**Crop-spraying quadcopter for hire**

**Who needs it and why**
- An agricultural rental firm wants a battery quadcopter that sprays small, steep or wet fields.
- Each week another pilot flies it. It is bumped, hosed down and driven to the next farm.

**Volume and cost**
- 100 a year.
- Build cost €7,000 or less, without battery.

**Work**
- Carries 17 L of liquid (17 kg).
- Hovers fully loaded on 4.9 kW.
- One battery charge empties one full tank, in 13 minutes or less.
- Total thrust at least 1.6 times the full take-off weight.
- Outermost spray outlets at least 1.7 m apart.

**Handling**
- At most 26 kg with battery and no liquid: a two-person lift.
- Packs into 1 m × 1 m × 0.75 m high, without tools.
- Battery changed in a minute with gloves on.
- Filling opening at least 80 mm clear.
- A damaged rotor blade is replaced at the field edge in 10 minutes.

**Hard use**
- Survives a level 5 g landing with a full tank.
- May touch down rolled 10° without the spray gear meeting the ground.
- Works among spray mist, dust and farm chemicals, 0 to 40 °C, with a daily hose-down.

**Must fit**
- The firm's battery packs: 188 × 256 × 143 mm plus a handle on one end, 5.4 kg, 44.4 V, 18 Ah, with a 200 A anti-spark connector.
- The firm's spray tips: 110° fan, 0.23 L/min at 100 kPa.

**The maker**
- A small drone builder with a general machine shop, printers, sheet cutting, composite lay-up and an electronics bench. It has regular suppliers for castings, mouldings, extrusions, welding, coatings and catalogue parts.

# The design

**What the brief asks of the structure**

I budget 20.4 kg with battery, so take-off is 37.4 kg and each rotor hovers at 92 N. In a gust one or two rotors may take full power. The controllers' speed cap holds each to 175 N, but I size each arm for the 216 N that its motor could reach without it. A 5 g landing puts 37.4 × 9.81 × 5 / 4 = 459 N on each of four legs.

**Decisions**

1. **Rotors of 889 mm lifting span.** Ideal hover power is 4 × 92^1.5 / √(2 × 1.225 × 0.62) = 2.9 kW, so 4.9 kW allows 58% overall efficiency. Power rises as span falls: 762 mm rotors would take 5.7 kW. The axes stand 815 mm from the centre and 1,153 mm apart. Turned-down tips reach 469 mm, which leaves 215 mm between neighbours.

2. **Direct-drive outrunners.** Hover needs about 4.2 N m at 2,470 rpm. Thrust and torque follow speed squared, so 216 N needs about 9.9 N m at 3,780 rpm. A 110 rpm/V motor rated at 4.5 N m, 10 N m peak, does this without a gearbox to seal. The upper of two 6001 bearings carries the thrust; the lower one floats on a wave spring.

3. **Aluminium arm tubes, 40 × 1 mm.** Bending is worst where the arm leaves its seat: 216 N × 620 mm = 134 N m, over a section modulus of 1,165 mm³, is 115 MPa. 6061-T6 yields at about 240 MPa. Carbon tubes would save about 0.3 kg over the four arms, but they cost more and can hide a crack after a knock. The cost aim and the hire yard choose aluminium.

4. **Two plates with the arms between them.** Each arm sits in two slit rings 85 mm apart, which turn its bending into a pair of forces of 1.6 and 1.8 kN. Phenolic laminate plates, 3 mm thick and 46 mm apart, take these. The laminate has half aluminium's density and insulates beneath the power board.

5. **Arms fold sideways.** Folding down would hang the motor pods about 40 mm off the ground (528 − 426 − 63). A vertical pin 389 mm out lets each arm swing 137° round the body at its own height. With the blades folded back, the craft measures about 890 × 860 mm.

6. **A union nut locks each hinge.** Peak thrust puts 216 N × 420 mm = 91 N m on the joint. A latch beside a 6 mm pin would load the pin and wear it loose. Instead a sleeve on an M55×2 thread draws a cone against a collar and closes two 52 mm faces. Hand tightening gives an estimated 1 kN. That holds the faces together only to about 1,000 N × 26 mm = 26 N m, and a loaded hover already puts 39 N m on them. In flight, then, one edge bears and the sleeve pulls, at up to about 22 MPa in its fluted wall. This stays open: to stop the tipping at 91 N m takes at least 91 / 0.026 = 3.5 kN, so the lock needs a hand lever or cam, not in the model yet, and its wear needs testing. If it works loose the arm folds in flight, so the sleeve needs a spring catch against turning back. That need is missed: the catch must hold wherever tightening ends, lift for a gloved thumb and clear the folding arm, and its form is still to be worked out. The model that follows lacks it, as it lacks the larger tank, motors and rotors, the blade bolts' nylon patch and the boom's breakaway named below; the lever, the catch, the blades' spin test, the costing and the firm's answer on hover power hold up its release.

7. **Battery in the tank's top.** A pack above the frame would raise the 612 mm crown by 143 mm, past the 750 mm limit. In a well between tank and body it sits near the middle, and slides out aft once lifted 16 mm over a low sill. The tank is HDPE with a 3 mm wall. It rests on four M5 bolts with 25 mm washers; a 5 g landing presses the plastic with about 1.3 MPa.

8. **A folding boom.** Nozzles under the motors would be only 1.15 m apart. The boom puts its outlets 1.94 m apart, with a third nozzle under the nose. It rests on stops, 6° up at the root and 11° more at the tip, so a nozzle that meets the ground lifts it. Sprung friction in the nylon knuckles, an estimated 3.2 N m, holds it where it is set.

9. **Splayed legs, tied across.** Skids 634 mm apart stand on 20 × 1 mm legs that lean 22.5°. As free cantilevers the legs would see up to 459 N × 183 mm = 84 N m at the socket's mouth, or 311 MPa, and bend. The centre boom therefore also ties the two sides together low down. The lever falls to 60 mm and the stress to 102 MPa.

10. **Seal the body, drain the pods.** Foam strips and collars close the canopy joint, and four 5 mm drains let out what gets in. The motors need air, so the pods are open: potted controllers, booted phase plugs and eight 8 mm drains in each cover.

11. **Leads through the arms.** At the hinge they run 18 mm from the pin, so a 137° fold takes 43 mm of lead. Two loose turns in the outer tube give 62 mm. Motor supplies have no fuses, because a blown one would drop the craft; the controllers limit current. The boom hoses take their slack from a bight under the tank.

**Making a hundred a year**

- *Tubes:* sawn stock, drilled where needed and anodised; no tooling.
- *Plates:* routed. The battery tray's screw slots allow for scatter in the moulded tank.
- *Hinges, sleeves and motor parts:* turned, with milling where needed. Seats, pods, hubs and leg sockets are milled.
- *Canopy and lower shell:* vacuum-formed ABS. One tool each is cheap, and the shapes draw one way.
- *Tank:* rotationally moulded. Its bolt wells have 3° of draft and stand clear of the side, so that powder runs round them.
- *Blades:* injection-moulded PA6-GF30, 400 of each hand a year. This earns two moulds and keeps blades alike. Pockets even out the thick root.
- *Brackets, tees and knuckles:* printed in PA12.
- *Bought:* stators, magnets, controllers, bearings, pump, nozzles, hose fittings, sensors, battery and fasteners.

**Building and servicing**

1. Fit leg sockets, pillars and power board to the lower plate.
2. Build each motor, pod and arm on the bench; screw the arm seats down and add the upper plate.
3. Fit the lower shell, two legs and the battery connector. Bolt on the supply leads, then fit deck and electronics.
4. Add tank, remaining legs, rails and skids, then pump plate, booms and hoses.
5. Close the canopy, raise the antenna mast, and fit blades and battery.

For a blade, undo the hub's two M6 bolts and lift off the top plate. Blades are replaced in matched pairs. A whole arm is slower, since the canopy comes off and the arm's leads must be unplugged from the flight controller and from the power board under the deck.

**Against the brief**

- *17 L:* missed by the smaller tanks. I estimate 17.0 L below the neck, with nothing spare, and 1.1% scatter in length takes up to 0.6 L. The mould must grow by that much.
- *4.9 kW hover:* missed on my parts estimate. It holds at the 20.4 kg budget, but my parts estimate is 23.4 kg. That would take about 5.5 kW and slightly exceed the motors' rated torque until some liquid is gone. Reaching 4.9 kW takes stronger motors and rotors of at least 889 × 5.5 / 4.9 = 1,000 mm, whose longer blades flutter sooner and need a lower speed cap; would the firm accept 5.5 kW instead?
- *26 kg:* met on either figure; to be confirmed on the scales.
- *Empty in 13 minutes:* met by calculation. At 0.5 MPa three tips pass 3 × 0.23 × √5 = 1.54 L/min, so 11 minutes.
- *One charge per tank:* to be tested. Average current of about 75 A for 11 minutes takes 14 Ah of 18; at the heavier estimate 16 Ah, which leaves little for transit. The larger rotors would bring this back to about 14 Ah.
- *Thrust 1.6 times weight:* to be tested. With the battery sagging, the motors could give 2.0, or 1.85 at the heavier weight. The controllers cap them at 3,400 rpm (see below), where each rotor gives 216 × (3,400 / 3,780)² = 175 N, so I estimate 1.9 or 1.76.
- *Outlets 1.7 m apart:* met, 1.94 m.
- *Packed size:* met, about 890 × 860 × 655 mm, without tools.
- *Filling opening:* met, 92 mm.
- *Battery and blade changes:* the battery's is to be tested. The blade's 10 minutes are missed as drawn: the hub's M6 bolts are set with thread locker, which cures for hours. They need a nylon patch instead, then a timed trial.
- *Touchdown at 10°:* to be tested. A nozzle, 131 mm up and 653 mm outside the skid, touches at 11°, or 10.7° with the foam squashed flat. If the legs spring further than that allows, the boom's stops must rise.
- *5 g landing:* to be tested, above all the grip of the nylon clamps on the cross tie.
- *Spray, dust, chemicals, temperature and washing:* to be tested.
- *Battery and spray tips:* the pack's size is met, by a well of 222 × 284 mm, with 178 mm clear above its pads and a 200 mm gate. Connector and tips match by rating; their fit must be tried on the firm's own.
- *€7,000:* not costed; parts, tooling and labour must be added up before release. Aluminium tube, routed plates, formed shells and printed brackets serve it.

Two more weak spots remain. Blade flutter is estimated to begin at 4,100 rpm, only 8% above the motors' top speed. A broken blade can hit someone, so the controllers are set on the bench to cap speed at 3,400 rpm, 17% below flutter; a guarded spin test must still confirm its onset. Damp PA6-GF30 is about a third less stiff, which could lower that to 4,100 × √(2/3) = 3,350 rpm, below the cap. This must be worked out first, and the cap lowered or the blades stiffened to suit. The boom has no fore-and-aft breakaway: about 34 N at a nozzle breaks a knuckle's neck, so two spare tongues go out with each craft, with the tools to fit them. As the craft will be bumped, the boom's roots need a sprung joint that yields fore and aft before that. This need is missed: the joint must give way below 34 N at the nozzle yet stand firm in the rotors' wash, and its spring and its place beside the folding pivot are still to be worked out.

design.py (build123d, millimetres) builds the pieces and their assembly, and ends with product, the parts list, where each made piece names the folder of its shop programs. Its other words: bodies: what moves as one, the first standing still; joins: how the copies of a body hold; joints: a tree, each at 0 in the pose drawn; stops: copies that meet at the end of a range; cables: drawn only; order: each copy with the way it comes from, and how far; show: about six seconds of the product at work; carries: the load of its use; yearly: how many are made in a year; spec: the ratings, loads, sizes and flows of such a product; drives: what moves each axis; tools: tool points with their payload; balances: it walks, flies, swims or balances. Part 1 of 4:

FILE: design.py
"""Crop-spraying quadcopter with a 17 L tank, folding arms, folding blades and a folding spray boom."""

import math
from functools import cache

from build123d import *


# ---------------------------------------------------------------- main sizes
ROTOR_R, ARM_Z = 815, 528
ARM_ANGLES = (45, 135, 225, 315)
ROTOR_ANGLES = (138, 61, 151, 59)
ARM_D, TUBE_WALL = 40, 1
PITCH = {2: 0.4, 3: 0.5, 4: 0.7, 5: 0.8, 6: 1}   # ISO 262 coarse threads
CLEAR = {2: 2.4, 3: 3.4, 4: 4.5, 5: 5.5, 6: 6.6}  # ISO 273 medium clearance holes
LEAD_IN = 0.4                                    # chamfer at the mouth of a bore
EDGE_BREAK = 0.3                                 # chamfer on a turned edge that a hand meets
X, Y, Z = Vector(1, 0, 0), Vector(0, 1, 0), Vector(0, 0, 1)

# centre frame: two plates with the arm seats between them
PLATE_T, SEAT_H = 3, 23
SEAT_AT, SEAT_W, SEAT_T, SEAT_BOLT = (105, 190), 60, 10, 25
WEB_T, WEB_H, SEAT_SLIT, SEAT_THREAD = 2.2, 19, 3, 9
LOWER_Z, UPPER_Z = ARM_Z - SEAT_H - PLATE_T, ARM_Z + SEAT_H
PLATE_LOBE, PLATE_SIDE, PLATE_NOSE, WELL_D, LOWER_WINDOW = 199, 140, 150, 160, 80
PILLAR_R, PILLAR_D, DECK_D, DECK_T = 89, 8, 194, 2
BOARD_FLATS, BOARD_T, BOARD_LIFT, BOARD_SCREW = (72, 68.5), 2.6, 6, (18, 62)
TERMINAL_AT, RAIL_PLUG, PUMP_PLUG_Y = (46, 14), (10, 52), 6
TERMINAL, TERMINAL_THREAD, PIN_ROWS, PIN_PITCH, PIN_SIDE, PIN_HOLE = (16, 11), 9.5, 6, 2.54, 1.13, 1.5      # the battery's two press-fit terminals: side and height, and their pins of 10 A each
LEAD_HOLE, LEAD_HOLE_D = 118, 30                 # the battery leads leave on one side, the pump and sensor leads on the other
INNER_TUBE_FROM = 92

# canopy and lower shell
RIM_Z, SKIN, SEAL_GAP, SHELL_DEPTH, ARM_ROOT = 524, 2, 1.4, 32.6, 268
SHELL_FLOOR = RIM_Z - SEAL_GAP - SHELL_DEPTH
CROWN, NOSE, FLANK, ROOT_HALF = 88, 211, 182, 25
FIN_X, FIN_TOP, TAIL, SHELF_Z = 68, 78, 212, 38
POD_OUT, POD_Y, POD_TOP, ARCH_X, BARREL_X = 209, (58, 98), 22, 149, 182
RIM_SCREW_Z, RIM_HOLE, WING_AT, WING_KEY, COLLAR_LEN = 9, 4, 236, -13, 8
COLLAR = (49, 48, 21)                            # width, height and corner radius of the seal in each arm's mouth
SHELL_DRAIN_R, SHELL_DRAIN_D = 180, 5            # under each arm, where the lower shell's flat floor ends, clear of the battery
CAMERA_Z, CAMERA_FACE, LENS_D, LENS_LEN = 508, -194, 14, 15.5
NOSE_SCREWS, SIDE_SCREWS = (9, -141), (131, 9)
MAST_Y, MAST_D, MAST_FROM, PUCK_Z, PUCK_D, PUCK_LEAD_Z = 184, 6, 567, 633, 78, 11
WHIP_AT = (182, 70)

# arm hinge, about its pin
HINGE_R, PIN_OFF, PIN_D, KNUCKLE, FOLD = 389, 18, 6, 6, 137
PIN_PRESS, PIN_RUN = PIN_D - 0.02, PIN_D + 0.05   # reamed in the fork and in the tongue
SOCKET_R, NECK_R, LAND_R, WAY_R, SOCKET_BORE = 23, 21.5, 26, 11.5, 40.1
INNER_END, INNER_SEAT, OUTER_SEAT, OUTER_END, COLLAR_END = -80, -34, 36, 95, 16
FORK_HALF, FORK_FLOOR, TONGUE_HALF, SHIM_T = 8.08, -16.5, 7.5, 0.5
LOCK_THREAD, LOCK_PITCH, LOCK_ZONE = 55, 2, (-25, FORK_FLOOR)     # on the fork
SLEEVE_ENDS, SLEEVE_FLANGE, SLEEVE_R, FLANGE_R, SLEEVE_TRAVEL = (-29, 21), -14, 29.5, 32, 60
FLUTES, FLUTE_R, FLUTE_DEEP, NOTCH_DEEP = 12, 6, 1.5, 1
SEAL_GROOVE, SEAL_FLOOR = (-28, LOCK_ZONE[0]), 26
GUIDE_LEN, GUIDE_BORE, GUIDE_SUNK, BUNG_AT, BUNG_T = 8, 14, 0.3, 112, 12 # the leads' guides at the hinge, and their bung at the arm's root
RING_W, RING_R, RING_FLAT, LUG_HALF, LUG_END, LUG_SCREW, SLIT = 12, 25, 24.5, 6, 32.5, 28, 2
ROOT_RING_W, ROOT_RING_SCREWS, SLIT_PAST = 18, (-4.5, 4.5), 5      # the slit runs so far past its ring
DIMPLE_W, DIMPLE_FLOOR = 10, 21.8
INNER_DIMPLE, OUTER_DIMPLE, POD_DIMPLE = (-49, 24), (49, 34), (-81, 18)    # middle and length
INNER_KEYS, POD_KEY, KEY_SEAT = (-55, -45), -85, 22.6

# motor pod, about the rotor axis at the height of the arm
POD_PLAN = ((63, 15), (40, 43), (-35, 43), (-55, 30))
POD_Z, POD_WALL, POD_DECK, POD_END, POD_SEAT, POD_WAY = (-23.5, 30), 2, 4, -106, -60, 30
POD_SCREWS = ((38, 36.5), (-31, 36.5))
VENT_X, VENT_Z, VENT_SIZE = (-10, 17), (-13, -4, 5), (23, 4)
LAMP_Z, LAMP_SIZE = -3, (8, 30)
GUSSET_T, GUSSET_TOP, GUSSET_TOE = 4, 32, -70
COVER_T, ESC_SIZE, ESC_SCREWS = 1.5, (62, 48, 15), (26, 19)
DRAINS, DRAIN_D = ((56, 9), (24, 36), (-17, 36), (-48, 21)), 8      # round the cover's edge, so that one is lowest at any tilt
FLANK_WINDOW = 11                                # the deck's air windows beside the side walls are smaller than the motor's

# motor, from the pod's top face
BASE_R, BASE_RIM, BASE_FLOOR, BASE_BOSS, POST_R, SPIGOT = 50, 13, 2, (29, 9), 17, 2
STATOR_SEAT, STACK, STATOR_R, SLOTS, POLES = 22, 14, 53.3, 36, 42
BEARING = (12, 28, 8)                            # 6001-2RS
# The upper bearing is pressed in and carries the thrust; the lower one floats, on a wave spring. The end screw clamps the inner rings on a sliding journal.
BEARING_Z, BEARING_SEAT, FLOATING_SEAT, JOURNAL, SHAFT_PRESS = (-1.7, 28), 27.98, 28.02, 11.99, 12.04      # seats N7 and G7, journal g5
PRELOAD_GAP = 1                                  # fitted height of that spring
MOTOR_SCREW_R, PHASE_HOLE = 24, (-38.5, 14)
BELL_R, FLUX_T, FLUX_Z, MAGNET_Z, MAGNET_T = 59, 2, (16, 44), (21, 37), 3
CAP_LEG, CAP_UNDER, CAP_EDGE, CAP_TOP, CAP_BOSS, BELL_VENTS, BELL_VENT_W = 41, 48, 49.5, 54, 21, 12, 19
SHAFT_HEAD, HUB_SCREW_R = (16, 3), 15.5

# propeller: the hub from the rotor cap's top, each blade about its pivot
PIVOT, EYE_R, STRAP_R, WAIST, HUB_R, HUB_FLANGE, HUB_EYE = 39, 19, 14, 7, 20, 4, 7
HUB_BLOCK = PIVOT - EYE_R - 0.5
ROOT_T, BUSH_D, STRAP_T, STRAP_BOSS, BOLT_SEAT, BLADE_FOLD = 14, 16, 4, 7, 3, 94
WAVE_GAP = 0.7                                   # fitted height of the wave spring that sets a blade's friction
HUB_TOP = HUB_EYE + ROOT_T + 2 * SHIM_T + WAVE_GAP
PROP_PITCH = 279                                 # 35 x 11 in
# radius from the rotor axis, leading edge (y, z), trailing edge (y, z), thickness
# The sections' centres lie level with the eye, so that the pull of rotation balances the lift and the neck is hardly bent.
# They keep the full wall out to the tip, with their mass well forward, so that they don't flutter below 4,000 rpm
ROOT_ROWS = ((46, 17, 0, -17, 0, 11), (56, 17, 1, -18, -1, 10.5), (72, 19, 4, -31, -5, 8), (95, 23, 8, -51, -11, 6), (128, 26, 9.5, -66, -15.5, 4.8))
# further out the pitch sets the trailing edge's height; the lifting span is 889 mm across, and the turned-down tips reach 938
SPAN_ROWS = ((175, 26, 8.5, -69, 4.8), (225, 24, 6.5, -61, 4.8), (272, 22, 4.5, -52, 4.8), (345, 19, 4, -42, 4.8), (444.5, 14, 4, -30, 3.6))
BLADE_ROWS = (*ROOT_ROWS, *((r, lead, z, trail, z - (lead - trail) * PROP_PITCH / (2 * math.pi * r), thick) for r, lead, z, trail, thick in SPAN_ROWS))
TIP_ROWS = (BLADE_ROWS[-1], (453, 13, 3.5, -29, -1.5, 3.6), (460, 9, -1, -28, -6.5, 3.8), (465, 0, -10, -27, -16, 4.5), (469, -15, -22, -25, -27, 5))
EDGE_LAND, CAMBER = 0.9, 0.04
# share of the chord, and of the thickness on the wing and at the neck; the neck is oval, so that the pull runs through its middle
SECTION = ((0, 0, 0), (0.04, 0.68, 0.5), (0.12, 0.95, 0.8), (0.25, 1, 0.95), (0.42, 0.86, 1), (0.6, 0.46, 1), (0.8, 0.13, 0.85), (1, 0, 0.2))
NECK_BLEND = (56, 90)
# Narrow pockets even the root's wall and leave most of its section
BLADE_SKIN, ROOT_RIB, RIBS_AT, POCKETS_FROM = 4, 3, (0.07, 0.26, 0.46, 0.66, 0.87), 18
EYE_SLOTS, EYE_SLOT, EYE_SLOT_R, EYE_WEB = 12, (5.2, 2.4), 13.5, 2.5

# undercarriage
SKID_X, FOAM_D, SKID_HALF, FOAM_LEN, LEG_Y, LEG_LEAN, LEG_D = 317, 36, 277, 172, 78, 22.5, 20
SKID_Z, RAIL_Z, TANK_CLAMP_Z, PLUG_Z = FOAM_D / 2, 163, 270, 415
TEE_D, TEE_LEN, TEE_STEM, TEE_SEAT, TEE_SCREW = 27, 46, 52, 11.5, (17, 19)
FOOT_BASE, FOOT_BOSS, FOOT_Z, FOOT_SCREWS = (30, 42), 26, (-11, -46), (9.5, 16)
LEG_TOP, LEG_BOLT = -12, -35
CLAMP_T, CLAMP_SCREWS, CLAMP_EAR, LUG_T = 24, (14.5, 7), 19, 7

# tank: corners of its faceted body, half of it, before the edges are rounded
TANK_WALL, TANK_ROUND, TANK_TOP, BELT_Z, TANK_FLOOR = 3, 8, 340, 242, 182
FILLER_AT, FILLER_TILT = (0, -256, 326), 12
TANK_CORNERS = ((86, -186, 332), (154, -131, 332), (148, 118, 332), (104, 173, 332),                   # top
                (192, -132, 242), (194, 140, 242), (146, 212, 242),                                     # belt
                (130, -216, 266), (74, -288, 287), (30, -324, 297),                                     # belt, rising to the nose
                (190, -124, 213), (191, 137, 213), (142, 206, 213), (60, -290, 260),                    # bilge
                (102, -212, 190), (52, -232, 190), (96, -150, 190))                                     # sump
DECK_CORNERS = ((72, -254), (62, -296), (28, -319))
WELL, WELL_FLOOR, CHANNEL_FLOOR = (111, -147, 137), 305, 299
GATE_HALF, SILL_Z = 100, 316                     # the battery slides out aft, over a low sill, with 29 mm to spare overhead
CHANNEL, DRAIN_HALF = (98, 33), 13               # half sizes of the strap's channel and of the well's drain; the ridges beside the well let the air out
LEDGE, CHEEK, SUMP_BACK, BILGE_Z = (163, 112, 11), (88, -200, 298), -96, 207      # the ledge for the bolts' heads: inner face, half length, and the lean of its wall
BEAD_X, BEAD_Y = 66, 55
TANK_BOLT_X, TRAY_SCREWS, TRIM_INSERTS = 175, ((80, -112), (80, 102)), ((134, -76), (132, 76), (56, -168))
OUTLET_AT, RETURN_AT = (0, -178), (-92, -168)
FILLER_HOLE, OUTLET_HOLE, RETURN_HOLE = 99, 22, 12
FILLER_R, FILLER_BORE, FILLER_H, FILLER_PITCH, FILLER_FLANGE = 52, 46, 30, 4, 59
LID_R, LID_Z, LID_BOSS, TETHER_PIN = 62.5, (14, 32, 38), (15, 41), (-68, 8)
TRAY_SIZE, BATTERY, BATTERY_Y, WEBBING_W = (202, 268), (188, 256, 143), -6, 40

# spray boom
BOOM_D, BOOM_Z, BOOM_ROOT, BOOM_INNER, BOOM_OUTER = 18, 141, 317, 418, 208
BOOM_STOW = 85                                   # raised so far, after the arms, the boom stands just outside them
BOOM_POSE = ((6, 13), (19, 11))
BOOM_STOP = tuple(map(min, zip(*BOOM_POSE)))     # it works on these stops, with its tips 131 mm up: the craft may roll 11 degrees before one touches
PIVOT_UP, KNUCKLE_R, KNUCKLE_LEN, KNUCKLE_SEAT, KNUCKLE_D, KNUCKLE_KEYS = 13, 10, 45, 13, 23, (34, 26)
KNUCKLE_W, KNUCKLE_HEAD, KNUCKLE_FILLET = 25, 18, 1
PINCH_AT, PINCH_Z, PINCH_D = (36, 14), (-10, 4), 8      # the clamp lug on each socket's side, from the tube's axis
NOZZLE_DROP, FRONT_ROD, FRONT_ROD_LEN, HANGER_X, HANGER_SCREW = 31, (0, -217, 153), 108, 45, 23
SHELF, SHELF_CLAMPS, CENTRE_TIES = (-210, 226, -120, 84), (-170, 50), (-20, -125)
PUMP_AT, PUMP_FEET, METER_AT, RADAR_AT, MANIFOLD_AT = (140, -20, 25), (32, 33), (200, -97), (-105, 54), (150, 62)


# ---------------------------------------------------------------- modelling helpers
def polar(r, angle, across=0.0):
    """A point in plan: r out along that angle, and across to its left."""
    p = Vector(r, across).rotate(Axis.Z, angle)
    return (p.X, p.Y)


def mirrored(*points):
    """The points, and their mirror images across x = 0."""
    return [(s * p[0], *p[1:]) for p in points for s in (1, -1)]


def corners(x, y):
    return [(x, y), (-x, y), (-x, -y), (x, -y)]


def at_z(points, z):
    return [(p[0], p[1], z) for p in points]


def facing(origin, way):
    return Location(Plane(origin, z_dir=way))


def outline(points, plane=Plane.XY, radius=0):
    with BuildSketch(plane) as sketch:
        with BuildLine():
            FilletPolyline(*points, radius=radius, close=True) if radius else Polyline(*points, close=True)
        make_face()
    return sketch.sketch


def turn(outside, inside=None, axis=Axis.Z):
    """Revolves a wall between two lists of (radius, height), both rising."""
    inside = inside or [(0, outside[0][1]), (0, outside[-1][1])]
    points = list(dict.fromkeys([*outside, *inside[::-1]]))
    revolve(outline(points, Plane.XZ) if axis == Axis.Z else outline([(h, r) for r, h in points]), axis)


def rods(points, way, d, length, mode=Mode.ADD):
    add([Solid.make_cylinder(d / 2, length, Plane(p, z_dir=way)) for p in points], mode=mode)


def drill(points, way, d, depth):
    rods(points, way, d, depth, Mode.SUBTRACT)


def tap(points, way, d, depth):
    """Blind threads, with the tap drill's hole three pitches deeper."""
    drill(points, way, d, depth)
    drill(points, way, d - PITCH[d], depth + 3 * PITCH[d])


def lead_in(mouth, way, d):
    add(Solid.make_cone(d / 2 + LEAD_IN, d / 2 - LEAD_IN, 2 * LEAD_IN, Plane(mouth, z_dir=way)), mode=Mode.SUBTRACT)


def block(x, y, z, mode=Mode.ADD):
    """A box between two values on each axis."""
    add(Solid.make_box(abs(x[1] - x[0]), abs(y[1] - y[0]), abs(z[1] - z[0]), Plane((min(x), min(y), min(z)))), mode=mode)


def make_tube(d, length, wall=TUBE_WALL, holes=()):
    """A sawn tube along x; holes: (x, the side they enter from, diameter, through both walls)."""
    with BuildPart() as tube:
        turn([(d / 2, 0), (d / 2, length)], [(d / 2 - wall, 0), (d / 2 - wall, length)], Axis.X)
        for x, side, size, through in holes:
            drill([X * x + side * d], -side, size, 2 * d if through else d)
    return tube.part


def make_ring(d, bore, high):
    with BuildPart() as ring:
        turn([(d / 2, 0), (d / 2, high)], [(bore / 2, 0), (bore / 2, high)])
    return ring.part


# ---------------------------------------------------------------- canopy and lower shell
def blend(a, b, size):
    """Joins two forms with a fillet. A form gives the distance from its surface, negative inside."""
    return min(a, b) - max(size - abs(a - b), 0) ** 2 / (4 * size)


def trim(a, b, size):
    """What two forms share, with the edge rounded."""
    return -blend(-a, -b, size)


def oval(u, v, half_u, half_v, fullness):
    return ((abs(u / half_u) ** fullness + abs(v / half_v) ** fullness) ** (1 / fullness) - 1) * min(half_u, half_v)


def canopy_form(x, y, z):
    """The canopy above its rim, feature by feature."""
    x, side = abs(x), abs(y)
    along, across = (x + side) / math.sqrt(2), (x - side) / math.sqrt(2)
    # the dome, with a ridge down its sloping nose
    beak = y - 0.3 * (math.hypot(x, 10) - 8) * (y / 200) ** 2 if y < 0 else 1.1 * y
    form = 1.3 * oval(110 * ((x / FLANK) ** 2.7 + abs(beak / NOSE) ** 2.7) ** (1 / 2.7) + 0.05 * z, z, 110, CROWN, 2.15)
    form = trim(form, 0.8 * (z - 18) - 0.6 * (beak + NOSE), 12)
    # four fairings that taper to the arms
    grow = max(ARM_ROOT - along, -12)
    fairing = oval(abs(across) + 0.04 * z, max(z - 4, 0), ROOT_HALF + 0.33 * grow - 0.0006 * grow ** 2, ROOT_HALF + 0.34 * grow - 0.0008 * grow ** 2, 2.3)
    form = blend(form, trim(fairing, max(along - ARM_ROOT - 14 + 0.1 * z, 70 - along), 8), 22)
    # two tail fins, and the shelf for the mast between them
    back = TAIL - 22 - y
    fin = trim(oval(x - FIN_X, z, 31 + 0.12 * max(back, -30), FIN_TOP + 0.08 * back - 0.0011 * min(abs(back), 200) ** 2, 2.5), y - TAIL + 4 + 0.16 * z, 22)
    form = blend(form, trim(fin, 50 - y, 30), 16)
    cleft = trim(trim(0.8 * (x - 19 - 0.3 * (y - 150) - 0.55 * (z - SHELF_Z)), 0.8 * (148 - y - 0.7 * (z - SHELF_Z)), 24), SHELF_Z - 1 - z, 8)
    shelf = trim(trim(y - TAIL + 0.06 * z, z - SHELF_Z + 0.25, 8), max(x - 70, -y), 10)
    form = blend(trim(form, -cleft, 8), shelf, 3)
    # on each flank an arch, a barrel inside it and two side pods
    arch = trim(ARCH_X - x + 30 * (y / 100) ** 2 - 0.2 * (z - 40), oval(y, z, 122, 100, 2.5), 10)
    barrel = trim(oval(y, z, 72, 42 - 0.12 * (x - 160), 2.3), x - BARREL_X + 0.08 * z, 4)
    form = blend(trim(form, -arch, 3), trim(barrel, 100 - x, 8), 2)
    out = x - POD_OUT + 0.06 * z
    pod = trim(trim(out, 0.72 * out - 0.69 * (side - POD_Y[0]) + 0.02 * z, 7), 0.4 * out + 0.92 * (side - POD_Y[1]) + 0.04 * z, 10)
    return blend(form, trim(trim(pod, z - POD_TOP + 0.18 * out, 4), 100 - x, 8), 2)


def shell_form(x, y, z):
    """The lower shell, upside down: the canopy's outline, tucked under to a flat floor that rises to the arms."""
    along = (abs(x) + abs(y)) / math.sqrt(2)
    return trim(canopy_form(x, y, 0) + 0.06 * z, z - SHELL_DEPTH + 0.21 * trim(along - 208, 0, 16), 9 + 0.2 * max(along - 200, 0))


def reach(form, start, way):
    """Where a line from inside leaves the form."""
    near, far = 0, 320
    (x, y, z), (u, v, w) = start, Vector(way).normalized()
    for _ in range(17):
        mid = (near + far) / 2
        near, far = (mid, far) if form(x + u * mid, y + v * mid, z + w * mid) < 0 else (near, mid)
    return Vector(x + u * near, y + v * near, z + w * near)


def square_to(form, p):
    return Vector(*(form(*(p + step)) - form(*(p - step)) for step in (X, Y, Z))).normalized()


@cache
def sections(form, high, count):
    """Faired arches across the form, from nose to tail; the four corners of the net lie at the arms."""
    steps = [(100 * (k / count + math.sin(k / count * math.pi / 2)), math.cos(k / count * math.pi / 2) * (abs(k) < count)) for k in range(-count, count + 1)]
    rows = [[reach(form, (0, 0, 0), (x, y, high * a * b)) for x, a in steps[count:]] for y, b in steps]
    rows = [[Vector(-p.X, p.Y, p.Z) for p in row[:0:-1]] + row for row in rows]
    for _ in range(2):
        rows = [[row[0], *((a + b * 2 + c) / 4 for a, b, c in zip(row, row[1:], row[2:])), row[-1]] for row in zip(*rows)]
    return rows


@cache
def skin(form, high, count, wall=0):
    """The surface lofted through those arches, or the one that lies a wall's thickness inside."""
    rows, last = sections(form, high, count), 2 * count

    def inward(i, j):
        normal = (rows[i][min(j + 1, last)] - rows[i][max(j - 1, 0)]).cross(rows[min(i + 1, last)][j] - rows[max(i - 1, 0)][j])
        if {i, j} <= {0, last}:
            normal = rows[i][j]
        if {i, j} & {0, last}:
            normal = Vector(normal.X, normal.Y)
        return rows[i][j] - normal.normalized() * wall

    return Face.make_surface_from_array_of_points([[inward(i, j) for j in range(last + 1)] for i in range(last + 1)], 0.15, min_deg=3)


CANOPY_SKIN, SHELL_SKIN = (canopy_form, 110, 72), (shell_form, 60, 44)


def formed(which):
    outer, inner = skin(*which), skin(*which, SKIN)
    return Solid(Shell([outer, inner, Face(outer.outer_wire(), [inner.outer_wire()])])).fix()


def rim_screw(start, way):
    """The seat of a screw in the canopy's rim, from the rim's level, and its axis."""
    seat = reach(canopy_form, (*start, RIM_SCREW_Z), way)
    return seat, square_to(canopy_form, seat)


WING_SEATS = [rim_screw(polar(WING_AT, a), polar(0, a, s)) for a in ARM_ANGLES for s in (1, -1)]
NOSE_SEAT = rim_screw((0, 0), -Y)
SIDE_SEATS = [rim_screw((0, 0), X), rim_screw((0, 0), -X)]
RIM_SEATS = [*WING_SEATS, NOSE_SEAT, *SIDE_SEATS]
MAST_HOLE, WHIP_HOLE, GROMMET_HOLE = 15, 6.6, 28
TAIL_HOLE, TAIL_HOLE_Z = 6, 2.4                  # it opens to the rim, so that the antenna's lead goes in sideways with its plug on
PILLARS = [polar(PILLAR_R, a) for a in (0, 90, 180, 270)]
SHELL_DRAINS = [polar(SHELL_DRAIN_R, a) for a in ARM_ANGLES]
LEG_WINDOW, LEG_SEAL = (125, 52, 48), (6, 14)    # middle, length, width; the width and free height of the seal round each


def make_canopy():
    with BuildPart() as canopy:
        add(formed(CANOPY_SKIN))
        cuts = [Rot(0, 0, a) * Solid.make_box(60, 100, 100, Plane((ARM_ROOT, -50, -20))) for a in ARM_ANGLES]
        cuts += [Solid.make_cylinder(RIM_HOLE / 2, 8, Plane(seat + axis * 3, z_dir=-axis)) for seat, axis in RIM_SEATS]
        cuts += [Solid.make_cylinder(TAIL_HOLE / 2, 12, Plane((0, TAIL + 3, TAIL_HOLE_Z), z_dir=-Y))]
        cuts += [Solid.make_cylinder(CLEAR[3] / 2, 20, Plane(at)) for at in mirrored((MAST_PLATE_SCREW, MAST_Y, SHELF_Z - 10))]
        add([*cuts, Solid.make_cylinder(MAST_HOLE / 2, 20, Plane((0, MAST_Y, SHELF_Z - 10)))], mode=Mode.SUBTRACT)
    return canopy.part


def make_lower_shell():
    """Drawn floor upward, as it is formed; it is turned over about y when fitted."""
    with BuildPart() as shell:
        add(formed(SHELL_SKIN))
        with BuildSketch(Plane.XY.offset(20)) as holes:
            with Locations(*corners(LEG_WINDOW[0], LEG_Y)):
                RectangleRounded(*LEG_WINDOW[1:], 8)
            for points, d in ((PILLARS, CLEAR[3]), (mirrored((LEAD_HOLE, 0)), GROMMET_HOLE), (mirrored(WHIP_AT), WHIP_HOLE), (SHELL_DRAINS, SHELL_DRAIN_D)):
                with Locations(*points):
                    Circle(d / 2)
        extrude(amount=20, mode=Mode.SUBTRACT)
        cuts = [Rot(0, 0, a) * Solid.make_box(60, 100, 100, Plane((ARM_ROOT, -50, -20))) for a in ARM_ANGLES]
        add([*cuts, Solid.make_cylinder(LENS_D / 2 + 0.5, 22, Plane((0, CAMERA_FACE, RIM_Z - SEAL_GAP - CAMERA_Z), z_dir=-Y))], mode=Mode.SUBTRACT)
    return shell.part


SEAL_T, SEAL_W, SEAL_SPAN, SEAL_END = 2, 5, 39.8, ARM_ROOT - 3


def make_rim_seal(middle):
    """A foam strip on the lower shell's rim, between two arms. Its ends press on the flanks of their collars."""
    ways = [polar(1, middle + SEAL_SPAN * k / 26) for k in range(-26, 27)]
    edges = [[reach(lambda x, y, z: canopy_form(x, y, z) + inset, (0, 0, 0), way) for way in ways] for inset in (0.5, 0.5 + SEAL_W)]
    with BuildPart() as seal:
        with BuildSketch():
            with BuildLine():
                for edge in edges:
                    Spline(*edge)
                for end in (0, -1):
                    Line(edges[0][end], edges[1][end])
            make_face()
            with PolarLocations(SEAL_END, len(ARM_ANGLES), ARM_ANGLES[0]):
                Rectangle(20, 100, align=(Align.MIN, Align.CENTER), mode=Mode.SUBTRACT)
        extrude(amount=SEAL_T)
    return seal.part


def make_arm_collar():
    """Closed-cell foam on the arm tube, squeezed all round by the mouth that canopy and lower shell form."""
    with BuildPart() as collar:
        with BuildSketch():
            RectangleRounded(*COLLAR)
            Circle(ARM_D / 2, mode=Mode.SUBTRACT)
        extrude(amount=COLLAR_LEN)
    return collar.part


def make_leg_seal():
    """A foam frame round a leg window, squeezed to 10 mm between the lower shell and the lower plate."""
    with BuildPart() as seal:
        with BuildSketch():
            RectangleRounded(*(size + 2 * LEG_SEAL[0] for size in LEG_WINDOW[1:]), 8 + LEG_SEAL[0])
            RectangleRounded(*LEG_WINDOW[1:], 8, mode=Mode.SUBTRACT)
        extrude(amount=LEG_SEAL[1])
    return seal.part


def screw_boss(seat, axis, length, gap=0.55):
    """A boss that backs the canopy at a rim screw, with the pilot hole for it."""
    face = seat - axis * (SKIN + gap)
    rods([face], -axis, 7, length)
    drill([face], -axis, 2.4, min(length, 10))


def make_canopy_wing():
    """Glued on the arm tube, where a screw in a jig-drilled hole places and clocks it. It takes two canopy screws."""
    seats = [((seat + Z * (RIM_Z - ARM_Z)).rotate(Axis.Z, -ARM_ANGLES[0]) - X * WING_AT, axis.rotate(Axis.Z, -ARM_ANGLES[0])) for seat, axis in WING_SEATS[:2]]
    with BuildPart() as wing:
        rods([(WING_KEY - 5, 0, 0)], X, ARM_D + 5, 22)
        for seat, axis in seats:
            screw_boss(seat, axis, 17)
        drill([(-20, 0, 0)], X, ARM_D + 0.3, 40)
        drill([(WING_KEY, 0, 0)], -Y, 3, ARM_D)
    return wing.part


CAMERA_BOX = 19


def make_nose_bracket():
    """Hangs the camera from the upper plate and takes the nose screw."""
    top, half, cheek = UPPER_Z + PLATE_T - RIM_Z, CAMERA_BOX / 2, CAMERA_BOX / 2 + 3
    low = CAMERA_Z - RIM_Z
    with BuildPart() as bracket:
        block((-14, 14), (-166, NOSE_SCREWS[1] + 6), (top, top + 4))
        extrude(outline([(-163, top + 4), (-168, top + 4), (-191, 14), (-191, low - 4), (-177, low - 4), (-177, 4), (-163, top - 6)], Plane.YZ), cheek, both=True)
        block((-half, half), (-200, -160), (low - 10, low + half + 0.2), Mode.SUBTRACT)
        screw_boss(*NOSE_SEAT, 22, 0.7)
        drill([(-20, CAMERA_FACE + half, low)], X, CLEAR[2], 40)
        drill(at_z(mirrored(NOSE_SCREWS), top), Z, CLEAR[3], 4)
    return bracket.part


def make_side_bracket():
    """Takes the canopy screw in a side arch."""
    top = UPPER_Z + PLATE_T - RIM_Z
    with BuildPart() as bracket:
        block((SIDE_SCREWS[0] - 6, 148), (-14, 14), (top, top + 4))
        extrude(outline([(143, top + 4), (150, top + 4), (170, 13), (170, 4), (160, 4), (143, top - 4)], Plane.XZ), 4, both=True)
        screw_boss(*SIDE_SEATS[0], 14)
        drill(at_z(corners(*SIDE_SCREWS)[::3], top), Z, CLEAR[3], 4)
    return bracket.part


# ---------------------------------------------------------------- centre frame
SEAT_BOLTS = [polar(r, a, s * SEAT_BOLT) for a in ARM_ANGLES for r in SEAT_AT for s in (1, -1)]
SEAT_MID, SEAT_HALF = sum(SEAT_AT) / 2, (SEAT_AT[1] - SEAT_AT[0]) / 2
JAW_HOLES, BACK_HOLES = mirrored((SEAT_HALF, SEAT_BOLT, 0)), mirrored((SEAT_HALF, -SEAT_BOLT, 0))
SEAT_KEY = (SEAT_HALF, -SEAT_W / 2, 0)
BOARD_SCREWS = corners(*BOARD_SCREW)
BRACKET_SCREWS = mirrored(NOSE_SCREWS) + corners(*SIDE_SCREWS)
MAST_STUD, MAST_DOWEL, DOWEL_D = 8, (0, -10.5), 3


def leg_x(z):
    return SKID_X - (z - SKID_Z) * math.tan(math.radians(LEG_LEAN))


FOOT_HOLES = [(x + u, y + v) for x, y in corners(leg_x(LOWER_Z), LEG_Y) for u, v in corners(*FOOT_SCREWS)]


def plate_outline(tail=False):
    """A lobe for each arm; the upper plate has a tail for the mast, and the lower one roofs the leg windows."""
    half, roof = SEAT_W / 2 + 1, (LEG_WINDOW[0] + LEG_WINDOW[1] / 2 + LEG_SEAL[0] + 1, LEG_Y - LEG_WINDOW[2] / 2 - LEG_SEAL[0] - 1)
    waist = [(PLATE_SIDE, 62)] if tail else [(PLATE_SIDE, roof[1] - 10), roof]
    side = [*waist, polar(PLATE_LOBE, 45, -half), polar(PLATE_LOBE, 45, half), (58, PLATE_NOSE)]
    side = [(x, -y) for x, y in side[::-1]] + side
    side += [(24, PLATE_NOSE), (15, MAST_Y + 15)] if tail else []
    return outline(side + [(-x, y) for x, y in side[::-1]], radius=6)


LOWER_PLATE_HOLES = ((SEAT_BOLTS + FOOT_HOLES, CLEAR[4]), (PILLARS + BOARD_SCREWS, CLEAR[3]))
UPPER_PLATE_HOLES = ((SEAT_BOLTS, CLEAR[4]), (PILLARS + BRACKET_SCREWS, CLEAR[3]), ([(0, MAST_Y)], MAST_STUD + 0.1),
                     ([(MAST_DOWEL[0], MAST_Y + MAST_DOWEL[1])], DOWEL_D + 0.1))


def make_lower_plate():
    with BuildPart() as plate:
        extrude(plate_outline(), PLATE_T)
        for points, d in LOWER_PLATE_HOLES:
            drill(at_z(points, 0), Z, d, PLATE_T)
        drill(at_z(mirrored((LEAD_HOLE, 0)), 0), Z, LEAD_HOLE_D, PLATE_T)
        drill([(0, 0, 0)], Z, LOWER_WINDOW, PLATE_T)
    return plate.part


def make_upper_plate():
    with BuildPart() as plate:
        extrude(plate_outline(tail=True), PLATE_T)
        for points, d in UPPER_PLATE_HOLES:
            drill(at_z(points, 0), Z, d, PLATE_T)
        drill([(0, 0, 0)], Z, WELL_D, PLATE_T)
    return plate.part


def make_deck():
    with BuildPart() as deck:
        with BuildSketch():
            Circle(DECK_D / 2)
            with PolarLocations(62, 4, 45):
                SlotOverall(34, 20, rotation=90, mode=Mode.SUBTRACT)
        extrude(amount=DECK_T)
        drill(at_z(PILLARS, 0), Z, CLEAR[3], DECK_T)
    return deck.part


def make_arm_seat():
    """Two slit rings about the arm tube, with side webs that carry the shear between the plates. Two plate bolts draw the jaws shut; a screw keys the tube."""
    end, inner = SEAT_HALF + SEAT_T / 2, SEAT_HALF - SEAT_T / 2
    with BuildPart() as seat:
        with BuildSketch(Plane.YZ):
            Rectangle(SEAT_W, 2 * SEAT_H)
            Circle(ARM_D / 2, mode=Mode.SUBTRACT)
            Rectangle(SEAT_W, SEAT_SLIT, align=(Align.MIN, Align.CENTER), mode=Mode.SUBTRACT)
        extrude(amount=end, both=True)
        with BuildSketch():
            RectangleRounded(2 * inner, SEAT_W - 2 * WEB_T, 6.5)
        extrude(amount=SEAT_H, both=True, mode=Mode.SUBTRACT)
        for s in (1, -1):
            block((-inner, inner), (-SEAT_W, SEAT_W), (s * WEB_H, s * SEAT_H), Mode.SUBTRACT)
            tap(at_z(BACK_HOLES, s * SEAT_H), -Z * s, 4, SEAT_THREAD)
        lead_in(X * end, -X, ARM_D)
        drill(JAW_HOLES, Z, CLEAR[4], SEAT_H)
        drill(JAW_HOLES, -Z, 4, SEAT_H)
        drill([SEAT_KEY], Y, 4, SEAT_W / 2)
    return seat.part


PILLAR = [(PILLAR_D / 2 - 0.4, 0), (PILLAR_D / 2, 0.4), (PILLAR_D / 2, 2 * SEAT_H - 0.4), (PILLAR_D / 2 - 0.4, 2 * SEAT_H)]
PILLAR_THREAD = 9


def make_pillar():
    with BuildPart() as pillar:
        turn(PILLAR)
        tap([(0, 0, 0)], Z, 3, PILLAR_THREAD)
        tap([(0, 0, 2 * SEAT_H)], -Z, 3, PILLAR_THREAD)
    return pillar.part


def board_outline():
    straight, diagonal = BOARD_FLATS
    short = diagonal * math.sqrt(2) - straight
    return [polar(straight, a, s * short) for a in (0, 90, 180, 270) for s in (-1, 1)]


TERMINALS = [(TERMINAL_AT[0], s * TERMINAL_AT[1]) for s in (1, -1)]      # plus and minus
TERMINAL_PINS = [(at.position.X, at.position.Y) for at in GridLocations(PIN_PITCH, PIN_PITCH, PIN_ROWS, PIN_ROWS)]


def make_power_board():
    with BuildPart() as board:
        extrude(outline(board_outline()), BOARD_T)
        drill(at_z(BOARD_SCREWS, 0), Z, 3.2, BOARD_T)
        drill([(x + u, y + v, 0) for x, y in TERMINALS for u, v in TERMINAL_PINS], Z, PIN_HOLE, BOARD_T)
    return board.part


# antenna mast: the foot stands on the upper plate, and its nut holds the canopy's tail; a screw frees the mast, so that the canopy lifts off.
# A dowel clocks the foot, and the screws of foot and antenna pass through holes in the mast's wall, so the compass goes back only one way.
# Their heads stand clear, and their tips clamp the mast's far wall against its bore, so that the compass has no play
MAST_WASHER, WHIP_WASHER = (27, 14.5, 2), (12, 6.2, 2)
MAST_PLATE, MAST_PLATE_T, MAST_PLATE_SCREW = (50, 26), 1.5, 18.5
FOOT_SEAT = RIM_Z + SHELF_Z - SKIN - UPPER_Z - PLATE_T - MAST_WASHER[2] + 0.3
MAST_THREAD, MAST_TOP, MAST_POST, MAST_SCREW_Z = 14, 36, 6.2, 31
MAST_FOOT = [(3.2, -12), (MAST_STUD / 2, -11.2), (MAST_STUD / 2, -3), (3.1, -3), (3.1, 0), (14, 0), (14, FOOT_SEAT), (6.2, FOOT_SEAT), (6.2, 8), (7, 8), (7, 22.2),
             (MAST_POST, 23), (MAST_POST, MAST_TOP - 0.5), (MAST_POST - 0.5, MAST_TOP)]
MAST_NUT = ([(12.5, 0), (13, 0.5), (13, 3), (10.5, 5), (9, 15.5), (8.5, 16)], [(7, 0), (7, 16)])


def make_mast_foot():
    with BuildPart() as foot:
        turn(MAST_FOOT)
        drill([(0, 0, MAST_TOP)], -Z, MAST_D + 0.1, MAST_TOP - (MAST_FROM - UPPER_Z - PLATE_T))
        drill([Z * MAST_SCREW_Z], X, 3, MAST_POST)
        drill([(*MAST_DOWEL, 0)], Z, DOWEL_D - 0.02, FOOT_SEAT)
    return foot.part


def mast_flange(thick):
    with BuildPart() as flange:
        with BuildSketch():
            RectangleRounded(*MAST_PLATE, 8)
        extrude(amount=thick)
        drill([(0, 0, 0)], Z, MAST_WASHER[1], thick)
        drill(mirrored((MAST_PLATE_SCREW, 0, 0)), Z, CLEAR[3], thick)
    return flange.part


def make_mast_plate():
    """Bolted on the canopy's shelf over a gasket, it takes the rub of the mast nut."""
    return mast_flange(MAST_PLATE_T)


def make_mast_gasket():
    return mast_flange(MAST_WASHER[2])


def make_mast_nut():
    with BuildPart() as nut:
        turn(*MAST_NUT)
    return nut.part


# ---------------------------------------------------------------- arms
def socket_end(end, way, width=RING_W):
    """The outside of a socket's mouth, from the end inward: a neck for the clamp ring."""
    return [(NECK_R - 0.4, end), (NECK_R, end + 0.4 * way), (NECK_R, end + width * way), (SOCKET_R, end + width * way)]


BORE_R, THREAD_R = SOCKET_BORE / 2, LOCK_THREAD / 2
MOUTH, COLLAR_CONE = SLEEVE_ENDS[0], LAND_R - SOCKET_R
INNER_HALF = (socket_end(INNER_END, 1, ROOT_RING_W) + [(SOCKET_R, MOUTH), (THREAD_R, MOUTH), (THREAD_R, SEAL_GROOVE[0]), (SEAL_FLOOR, SEAL_GROOVE[0]), (SEAL_FLOOR, SEAL_GROOVE[1]),
                                          (THREAD_R, LOCK_ZONE[0]), (THREAD_R, LOCK_ZONE[1] - 1.5), (LAND_R, LOCK_ZONE[1]), (LAND_R, KNUCKLE - 0.5), (LAND_R - 0.5, KNUCKLE)],
              [(BORE_R + 0.4, INNER_END), (BORE_R, INNER_END + 0.4), (BORE_R, INNER_SEAT), (19, INNER_SEAT), (19, -11), (WAY_R - 1, -4), (WAY_R - 1, KNUCKLE - GUIDE_SUNK - GUIDE_LEN),
               (WAY_R, KNUCKLE - GUIDE_SUNK - GUIDE_LEN), (WAY_R, KNUCKLE - LEAD_IN), (WAY_R + LEAD_IN, KNUCKLE)])
OUTER_HALF = ([(LAND_R, -KNUCKLE), (LAND_R, COLLAR_END - COLLAR_CONE), (SOCKET_R, COLLAR_END)] + socket_end(OUTER_END, -1)[::-1],
              [(WAY_R, -KNUCKLE), (WAY_R, KNUCKLE + GUIDE_SUNK + GUIDE_LEN), (WAY_R - 1, KNUCKLE + GUIDE_SUNK + GUIDE_LEN), (WAY_R - 1, 15.5), (19, 22), (19, OUTER_SEAT),
               (BORE_R, OUTER_SEAT), (BORE_R, OUTER_END - 0.4), (BORE_R + 0.4, OUTER_END)])
SLEEVE_PLAY, SLEEVE_RELIEF = 0.1, SLEEVE_FLANGE + 1
SLEEVE = ([(FLANGE_R - 0.6, SLEEVE_ENDS[0]), (FLANGE_R, SLEEVE_ENDS[0] + 0.6), (FLANGE_R, SLEEVE_FLANGE - 1), (FLANGE_R - 1, SLEEVE_FLANGE), (SLEEVE_R, SLEEVE_FLANGE),
           (SLEEVE_R, SLEEVE_ENDS[1] - 5), (SLEEVE_R - 2.5, SLEEVE_ENDS[1])],
          [(THREAD_R + 0.6, MOUTH), (THREAD_R + SLEEVE_PLAY, MOUTH + 1), (THREAD_R + SLEEVE_PLAY, LOCK_ZONE[0]), (THREAD_R, LOCK_ZONE[0]), (THREAD_R, SLEEVE_RELIEF),
           (LAND_R + SLEEVE_PLAY, SLEEVE_RELIEF), (LAND_R + SLEEVE_PLAY, COLLAR_END - COLLAR_CONE - SLEEVE_PLAY), (SOCKET_R + SLEEVE_PLAY, COLLAR_END - SLEEVE_PLAY),
           (SOCKET_R + SLEEVE_PLAY, SLEEVE_ENDS[1])])
GUIDE_R, GUIDE_FLARE = WAY_R + 0.04, 3
LEAD_GUIDE = [(GUIDE_R - 0.5, 0), (GUIDE_R, 0.5), (GUIDE_R, GUIDE_LEN - 0.5), (GUIDE_R - 0.5, GUIDE_LEN)]
ARM_LEADS = ((5, -5, 5), (-5, -5, 5), (0, 5, 3))  # plus, minus and throttle in the tube: across, up, diameter
KEY_FACE, PIN_FACE, SLOT_Y, SLOT_CORNER = 6.5, 13, 7, 4.2
DIMPLE_ANGLES = (45, 135, 225, 315)


def socket_details(end, way, dimple, angles=DIMPLE_ANGLES, width=RING_W):
    """The slit under a socket's mouth, and the shallow oval pockets round its body."""
    with BuildSketch(Plane.XY.offset(-SOCKET_R - 1)) as slit:
        with Locations((end, 0)):
            SlotOverall(2 * (width + SLIT_PAST), SLIT)
    extrude(slit.sketch, 6, mode=Mode.SUBTRACT)
    for angle in angles:
        side = Y.rotate(Axis.X, angle)
        with BuildSketch(Plane(X * dimple[0] + side * DIMPLE_FLOOR, x_dir=X, z_dir=side)) as pocket:
            SlotOverall(dimple[1], DIMPLE_W)
        extrude(pocket.sketch, 2, mode=Mode.SUBTRACT)


def key_holes(points):
    """Spot-faced M3 holes for the screws whose tips stand in the tube's wall as dowels: (x, side)."""
    for x, side in points:
        drill([X * x + side * KEY_SEAT], side, KEY_FACE, 2)
        drill([X * x + side * KEY_SEAT], -side, 3, 5)


def make_hinge_fork():
    """The inner half of the arm hinge, with the sleeve's thread."""
    with BuildPart() as fork:
        turn(*INNER_HALF, Axis.X)
        with BuildSketch(Plane.YZ.offset(FORK_FLOOR)):
            with Locations((SLOT_Y + 15, 0)):
                RectangleRounded(30, 2 * FORK_HALF, SLOT_CORNER)
        extrude(amount=30, mode=Mode.SUBTRACT)
        with BuildSketch() as corner:
            with Locations((0, PIN_OFF)):
                Rectangle(10, 10, align=(Align.MIN, Align.MIN))
                Circle(KNUCKLE + 0.02, mode=Mode.SUBTRACT)
        extrude(amount=30, both=True, mode=Mode.SUBTRACT)
        drill([(0, PIN_OFF, PIN_FACE)], Z, PIN_D + 1, 15)
        drill([(0, PIN_OFF, -30)], Z, PIN_PRESS, 60)
        socket_details(INNER_END, 1, INNER_DIMPLE, width=ROOT_RING_W)
        key_holes([(x, Z) for x in INNER_KEYS])
    return fork.part


STEP_Y = PIN_OFF - 4.6


def make_hinge_tongue():
    """The outer half of the arm hinge. Its collar is cut back beside the tongue, so that it can fold.
    Unlocked, the arm's 7.5 N m bears on the eye with 33 MPa, and with 100 MPa on a 3 g bump."""
    with BuildPart() as tongue:
        turn(*OUTER_HALF, Axis.X)
        with BuildSketch(Plane.XY.offset(-30)) as waste:
            with Locations((KNUCKLE, 0)):
                Rectangle(20, 60, align=(Align.MAX, Align.CENTER))
            with Locations((KNUCKLE, PIN_OFF)):
                SlotCenterToCenter(2 * KNUCKLE, 2 * KNUCKLE + 0.04, mode=Mode.SUBTRACT)
        extrude(amount=60, mode=Mode.SUBTRACT)
        for s in (1, -1):
            block((-10, KNUCKLE), (0, 30), (s * TONGUE_HALF, s * 30), Mode.SUBTRACT)
            with BuildSketch(Plane.YZ) as step:
                with Locations((STEP_Y + 15, s * (TONGUE_HALF + 15))):
                    RectangleRounded(30, 30, 2.2)
            extrude(amount=COLLAR_END, mode=Mode.SUBTRACT)
        drill([(0, PIN_OFF, -30)], Z, PIN_RUN, 60)
        socket_details(OUTER_END, -1, OUTER_DIMPLE)
        drill([(OUTER_END - RING_W / 2, -30, 0)], Y, CLEAR[3], 60)
    return tongue.part


def make_lock_sleeve():
    """A union nut: it screws on to the fork, and its cone draws the tongue's collar against the fork's face, with 1 kN at 9 N m.
    Bending passes as thrust through the faces and as pull through the sleeve; the pin carries none of it."""
    with BuildPart() as sleeve:
        turn(*SLEEVE, Axis.X)
        for start, length, floor in ((SLEEVE_FLANGE + 2, 40, SLEEVE_R - FLUTE_DEEP), (SLEEVE_ENDS[0], 16, FLANGE_R - NOTCH_DEEP)):
            drill([(start, *polar(floor + FLUTE_R, 360 * k / FLUTES)) for k in range(FLUTES)], X, 2 * FLUTE_R, length)
    return sleeve.part


def make_lead_guide():
    """One in each half of the hinge. The two keep the leads off the metal and on the arm's axis, so that they fold round 18 mm."""
    with BuildPart() as guide:
        turn(LEAD_GUIDE)
        drill([(0, 0, 0)], Z, GUIDE_BORE, GUIDE_LEN)
        fillet([edge for edge in guide.edges().filter_by(GeomType.CIRCLE) if edge.radius < GUIDE_BORE / 2 + 0.1], GUIDE_FLARE)
    return guide.part


def make_arm_bung():
    """Closed-cell foam that shuts the arm's root against spray and anchors its leads, which go in sideways through the slits."""
    with BuildPart() as bung:
        with BuildSketch():
            Circle(ARM_D / 2 - TUBE_WALL + 1)
            for across, up, d in ARM_LEADS:
                with Locations(Location((across, up), math.degrees(math.atan2(up, across)))):
                    Circle(d / 2, mode=Mode.SUBTRACT)
                    Rectangle(ARM_D, 0.5, align=(Align.MIN, Align.CENTER), mode=Mode.SUBTRACT)
        extrude(amount=BUNG_T)
    return bung.part

def slit_ring(width, screws, keys, root):
    """Squeezes a socket's slit neck on its tube; root: the radius at the foot of its lug."""
    with BuildPart() as ring:
        with BuildSketch(Plane.YZ) as sketch:
            Circle(RING_R)
            Rectangle(2 * RING_FLAT, 60, mode=Mode.INTERSECT)
            with Locations((0, -LUG_END)):
                RectangleRounded(2 * LUG_HALF, 12, 1.5, align=(Align.CENTER, Align.MIN))
            fillet([v for v in sketch.vertices() if abs(abs(v.X) - LUG_HALF) < 0.01 and v.Y > -RING_R], root)
            Circle(NECK_R, mode=Mode.SUBTRACT)
            with Locations((0, -LUG_SCREW)):
                Rectangle(SLIT + 1, 16, mode=Mode.SUBTRACT)
        extrude(amount=width / 2, both=True)
        drill([(x, 0, -LUG_SCREW) for x in screws], -Y, CLEAR[3], LUG_HALF)
        drill([(x, 0, -LUG_SCREW) for x in screws], Y, 3, LUG_HALF)
        for side in keys:
            drill([side * RING_FLAT], -side, 3, 5)
        lead_in(X * width / 2, -X, 2 * NECK_R)
    return ring.part


CLAMP_RING, ROOT_RING = (RING_W, (0,), (Y, -Y), 1.6), (ROOT_RING_W, ROOT_RING_SCREWS, (), 2.1)


def make_clamp_ring():
    return slit_ring(*CLAMP_RING)


def make_root_ring():
    return slit_ring(*ROOT_RING)


INNER_TUBE_LEN, OUTER_TUBE_FROM = HINGE_R + INNER_SEAT - INNER_TUBE_FROM, HINGE_R + OUTER_SEAT
OUTER_TUBE_LEN = ROTOR_R + POD_SEAT - OUTER_TUBE_FROM
POD_KEYS = [(POD_KEY, side) for side in (Z, Y, -Y)]
RING_AT = (HINGE_R + OUTER_END - RING_W / 2, ROTOR_R + POD_END + RING_W / 2)
INNER_TUBE = (ARM_D, INNER_TUBE_LEN, TUBE_WALL, [(HINGE_R + x - INNER_TUBE_FROM, Z, 3.1, False) for x in INNER_KEYS]
              + [(SEAT_AT[1] - INNER_TUBE_FROM, -Y, 4.1, False), (WING_AT + WING_KEY - INNER_TUBE_FROM, -Y, 2.3, False)])
OUTER_TUBE = (ARM_D, OUTER_TUBE_LEN, TUBE_WALL, [(x - OUTER_TUBE_FROM, Y, CLEAR[3], True) for x in RING_AT]
              + [(ROTOR_R + x - OUTER_TUBE_FROM, side, 3.1, False) for x, side in POD_KEYS])

# ---------------------------------------------------------------- motor pod
POD_OUTLINE = [*POD_PLAN, *((x, -y) for x, y in POD_PLAN[::-1])]
COVER_SCREWS = [(x, s * y) for x, y in POD_SCREWS for s in (1, -1)]
MOTOR_SCREWS = [polar(MOTOR_SCREW_R, a) for a in (45, 135, 225, 315)]
POD_CORNER, POD_RELIEF, COVER_THREAD = 6.5, 24, 7
SPIGOT_RECESS = SPIGOT + 0.3                     # the spigot only centres the motor, which bears on the deck's face alone
# Air goes in by the vents and drains, over the controller, through 1,150 mm2 of windows in the deck and the motor's base, and out of the bell.
# Spray that gets under the bell runs down the same way. The first window takes the phase leads.
WINDOW_ANGLES = [180 + 36 * k for k in range(10)]
BASE_WINDOWS = [polar(-PHASE_HOLE[0], a) for a in WINDOW_ANGLES]
FLANK_ANGLES = [a for a in WINDOW_ANGLES if 60 < a % 180 < 120]
DECK_WINDOWS = (([at for at, a in zip(BASE_WINDOWS, WINDOW_ANGLES) if a not in FLANK_ANGLES], PHASE_HOLE[1]),
                ([polar(-PHASE_HOLE[0] - (PHASE_HOLE[1] - FLANK_WINDOW) / 2, a) for a in FLANK_ANGLES], FLANK_WINDOW))


def pod_room():
    """The pod's pocket, with the corner radius of its cutter and a boss at each cover screw."""
    with BuildSketch(Plane.XY.offset(POD_Z[0])) as room:
        add(outline(POD_OUTLINE))
        offset(amount=-POD_WALL - POD_CORNER, kind=Kind.INTERSECTION)
        with Locations(*COVER_SCREWS):
            Circle(3.2 + POD_CORNER, mode=Mode.SUBTRACT)
        offset(amount=POD_CORNER)
    return room.sketch


def gusset_outline():
    """The socket's section with its two gussets, blended by the cutter's radius."""
    blend_r = 6.2
    with BuildSketch() as ribs:
        Circle(SOCKET_R + blend_r)
        for angle in DIMPLE_ANGLES[:2]:
            with Locations(polar(GUSSET_TOP - 8, angle)):
                SlotOverall(20 + 2 * blend_r, GUSSET_T + 2 * blend_r, rotation=angle)
        offset(amount=-blend_r)
    return Plane.YZ.offset(GUSSET_TOE) * ribs.sketch


def make_pod():
    with BuildPart() as pod:
        extrude(gusset_outline(), POD_PLAN[-1][0] - GUSSET_TOE)
        for angle in DIMPLE_ANGLES[:2]:
            side = Y.rotate(Axis.X, angle)
            wedge = [(GUSSET_TOE - 1, SOCKET_R + 0.05), (GUSSET_TOE, SOCKET_R + 0.05), (POD_PLAN[-1][0], GUSSET_TOP), (POD_PLAN[-1][0], 45), (GUSSET_TOE - 1, 45)]
            extrude(outline(wedge, Plane((0, 0, 0), x_dir=X, z_dir=X.cross(side))), 16, both=True, mode=Mode.SUBTRACT)
        turn([*socket_end(POD_END, 1), (SOCKET_R, GUSSET_TOE)], axis=Axis.X)
        extrude(outline(POD_OUTLINE, Plane.XY.offset(POD_Z[0]), 3), POD_Z[1] - POD_Z[0], dir=Z)
        extrude(pod_room(), POD_Z[1] - POD_Z[0] - POD_DECK, dir=Z, mode=Mode.SUBTRACT)
        drill([(POD_END, 0, 0)], X, SOCKET_BORE, POD_SEAT - POD_END)
        lead_in(X * POD_END, X, SOCKET_BORE)
        drill([(POD_SEAT, 0, 0)], X, POD_WAY, 15)
        # the motor's spigot, screws, leads and air
        top = POD_Z[1]
        drill([(0, 0, top)], -Z, 2 * POST_R + 0.1, SPIGOT_RECESS)
        lead_in(Z * top, -Z, 2 * POST_R + 0.1)
        drill([(0, 0, top)], -Z, POD_RELIEF, POD_DECK)
        drill(at_z(MOTOR_SCREWS, top), -Z, CLEAR[4], POD_DECK)
        for points, d in DECK_WINDOWS:
            drill(at_z(points, top), -Z, d, POD_DECK)
        tap(at_z(COVER_SCREWS, POD_Z[0]), Z, 3, COVER_THREAD)
        # vents and the lamp's window
        with BuildSketch(Plane.XZ):
            with Locations(*[(x, z) for x in VENT_X for z in VENT_Z]):
                SlotOverall(*VENT_SIZE)
        extrude(amount=50, both=True, mode=Mode.SUBTRACT)
        with BuildSketch(Plane.YZ.offset(POD_PLAN[0][0] - 8)):
            with Locations((0, LAMP_Z)):
                RectangleRounded(*LAMP_SIZE, 2)
        extrude(amount=10, mode=Mode.SUBTRACT)
        socket_details(POD_END, 1, POD_DIMPLE, DIMPLE_ANGLES[:2])
        key_holes(POD_KEYS)
        drill([(POD_END + RING_W / 2, -30, 0)], Y, CLEAR[3], 60)
    return pod.part


def make_pod_cover():
    """The pod's drained floor, and the speed controller's heat sink."""
    with BuildPart() as cover:
        extrude(outline(POD_OUTLINE, radius=3), COVER_T, dir=Z)
        drill(at_z(COVER_SCREWS + corners(*ESC_SCREWS)[::2], 0), Z, CLEAR[3], COVER_T)
        drill([(x, s * y, 0) for x, y in DRAINS for s in (1, -1)], Z, DRAIN_D, COVER_T)
    return cover.part


# ---------------------------------------------------------------- motor
POST_TOP = BEARING_Z[1] + BEARING[2] + 2
MOTOR_BASE = ([(POST_R - 0.4, -SPIGOT), (POST_R, -SPIGOT + 0.4), (POST_R, 0), (BASE_R - 0.5, 0), (BASE_R, 0.5), (BASE_R, BASE_RIM), (BASE_BOSS[0], BASE_RIM),
               (BASE_BOSS[0], BASE_BOSS[1]), (POST_R + 1.5, BASE_BOSS[1]), (POST_R + 1.5, STATOR_SEAT), (POST_R, STATOR_SEAT), (POST_R, POST_TOP - 0.5), (POST_R - 0.5, POST_TOP)],
              [(FLOATING_SEAT / 2 + 0.4, -SPIGOT), (FLOATING_SEAT / 2, -SPIGOT + 0.4), (FLOATING_SEAT / 2, BEARING_Z[1] - 1), (BEARING_SEAT / 2, BEARING_Z[1]),
               (BEARING_SEAT / 2, POST_TOP - 2), (12, POST_TOP - 2), (12, POST_TOP)])


def make_motor_base():
    with BuildPart() as base:
        turn(*MOTOR_BASE)
        with BuildSketch(Plane.XY.offset(BASE_FLOOR)):
            Circle(BASE_R - 2)
            Circle(BASE_BOSS[0], mode=Mode.SUBTRACT)
        extrude(amount=BASE_RIM, mode=Mode.SUBTRACT)
        drill(at_z(BASE_WINDOWS, 0), Z, PHASE_HOLE[1], BASE_FLOOR)
        drill(at_z(MOTOR_SCREWS, 0), Z, 4, BASE_BOSS[1])
    return base.part


CAP_HUB = (8.25, BEARING_Z[1] + BEARING[2])
ROTOR_CAP = ([(CAP_HUB[0] - 0.3, CAP_HUB[1]), (CAP_HUB[0], CAP_HUB[1] + 0.3), (CAP_HUB[0], CAP_LEG), (BELL_R - FLUX_T - 0.4, CAP_LEG), (BELL_R - FLUX_T - 0.03, CAP_LEG + 0.4),
              (BELL_R - FLUX_T - 0.03, FLUX_Z[1]), (BELL_R, FLUX_Z[1]), (BELL_R, CAP_EDGE - 0.5), (BELL_R - 1, CAP_EDGE + 0.3), (44, CAP_EDGE + 1.5), (CAP_BOSS + 3, CAP_TOP - 1.5), (CAP_BOSS, CAP_TOP)],
             [(BEARING[0] / 2, CAP_HUB[1]), (BEARING[0] / 2, CAP_TOP - 0.4), (BEARING[0] / 2 + 0.4, CAP_TOP)])
HUB_SCREWS = [polar(HUB_SCREW_R, a) for a in (45, 135, 225, 315)]


def make_rotor_cap():
    """The bell's top. The gaps between its legs are the vents, and throw air out through the windings."""
    with BuildPart() as cap:
        turn(*ROTOR_CAP)
        with BuildSketch(Plane.XY.offset(CAP_LEG - 1)):
            Circle(BELL_R - 5)
            with PolarLocations(BELL_R - 4, BELL_VENTS, 15):
                Rectangle(16, BELL_VENT_W)
            Circle(CAP_BOSS - 1, mode=Mode.SUBTRACT)
        extrude(amount=CAP_UNDER - CAP_LEG + 1, mode=Mode.SUBTRACT)
        drill(at_z(HUB_SCREWS, CAP_LEG), Z, 4, CAP_TOP - CAP_LEG)
    return cap.part


SHAFT_END, SHAFT_THREAD = BEARING_Z[0] + 0.3, 11
SHAFT = [(5.5, SHAFT_END), (JOURNAL / 2, SHAFT_END + 0.5), (JOURNAL / 2, CAP_HUB[1]), (SHAFT_PRESS / 2, CAP_HUB[1] + 1), (SHAFT_PRESS / 2, CAP_TOP),
         (SHAFT_HEAD[0] / 2 - 0.02, CAP_TOP), (SHAFT_HEAD[0] / 2 - 0.02, CAP_TOP + SHAFT_HEAD[1] - 0.5), (SHAFT_HEAD[0] / 2 - 0.5, CAP_TOP + SHAFT_HEAD[1])]
SPACER_LEN = BEARING_Z[1] - BEARING_Z[0] - BEARING[2]
FLUX_BORE = BELL_R - FLUX_T
RIB_BORE, RIB_TOP = FLUX_BORE - 0.5, MAGNET_Z[1] + 1.5      # the magnets stop on the flux ring's inner rib
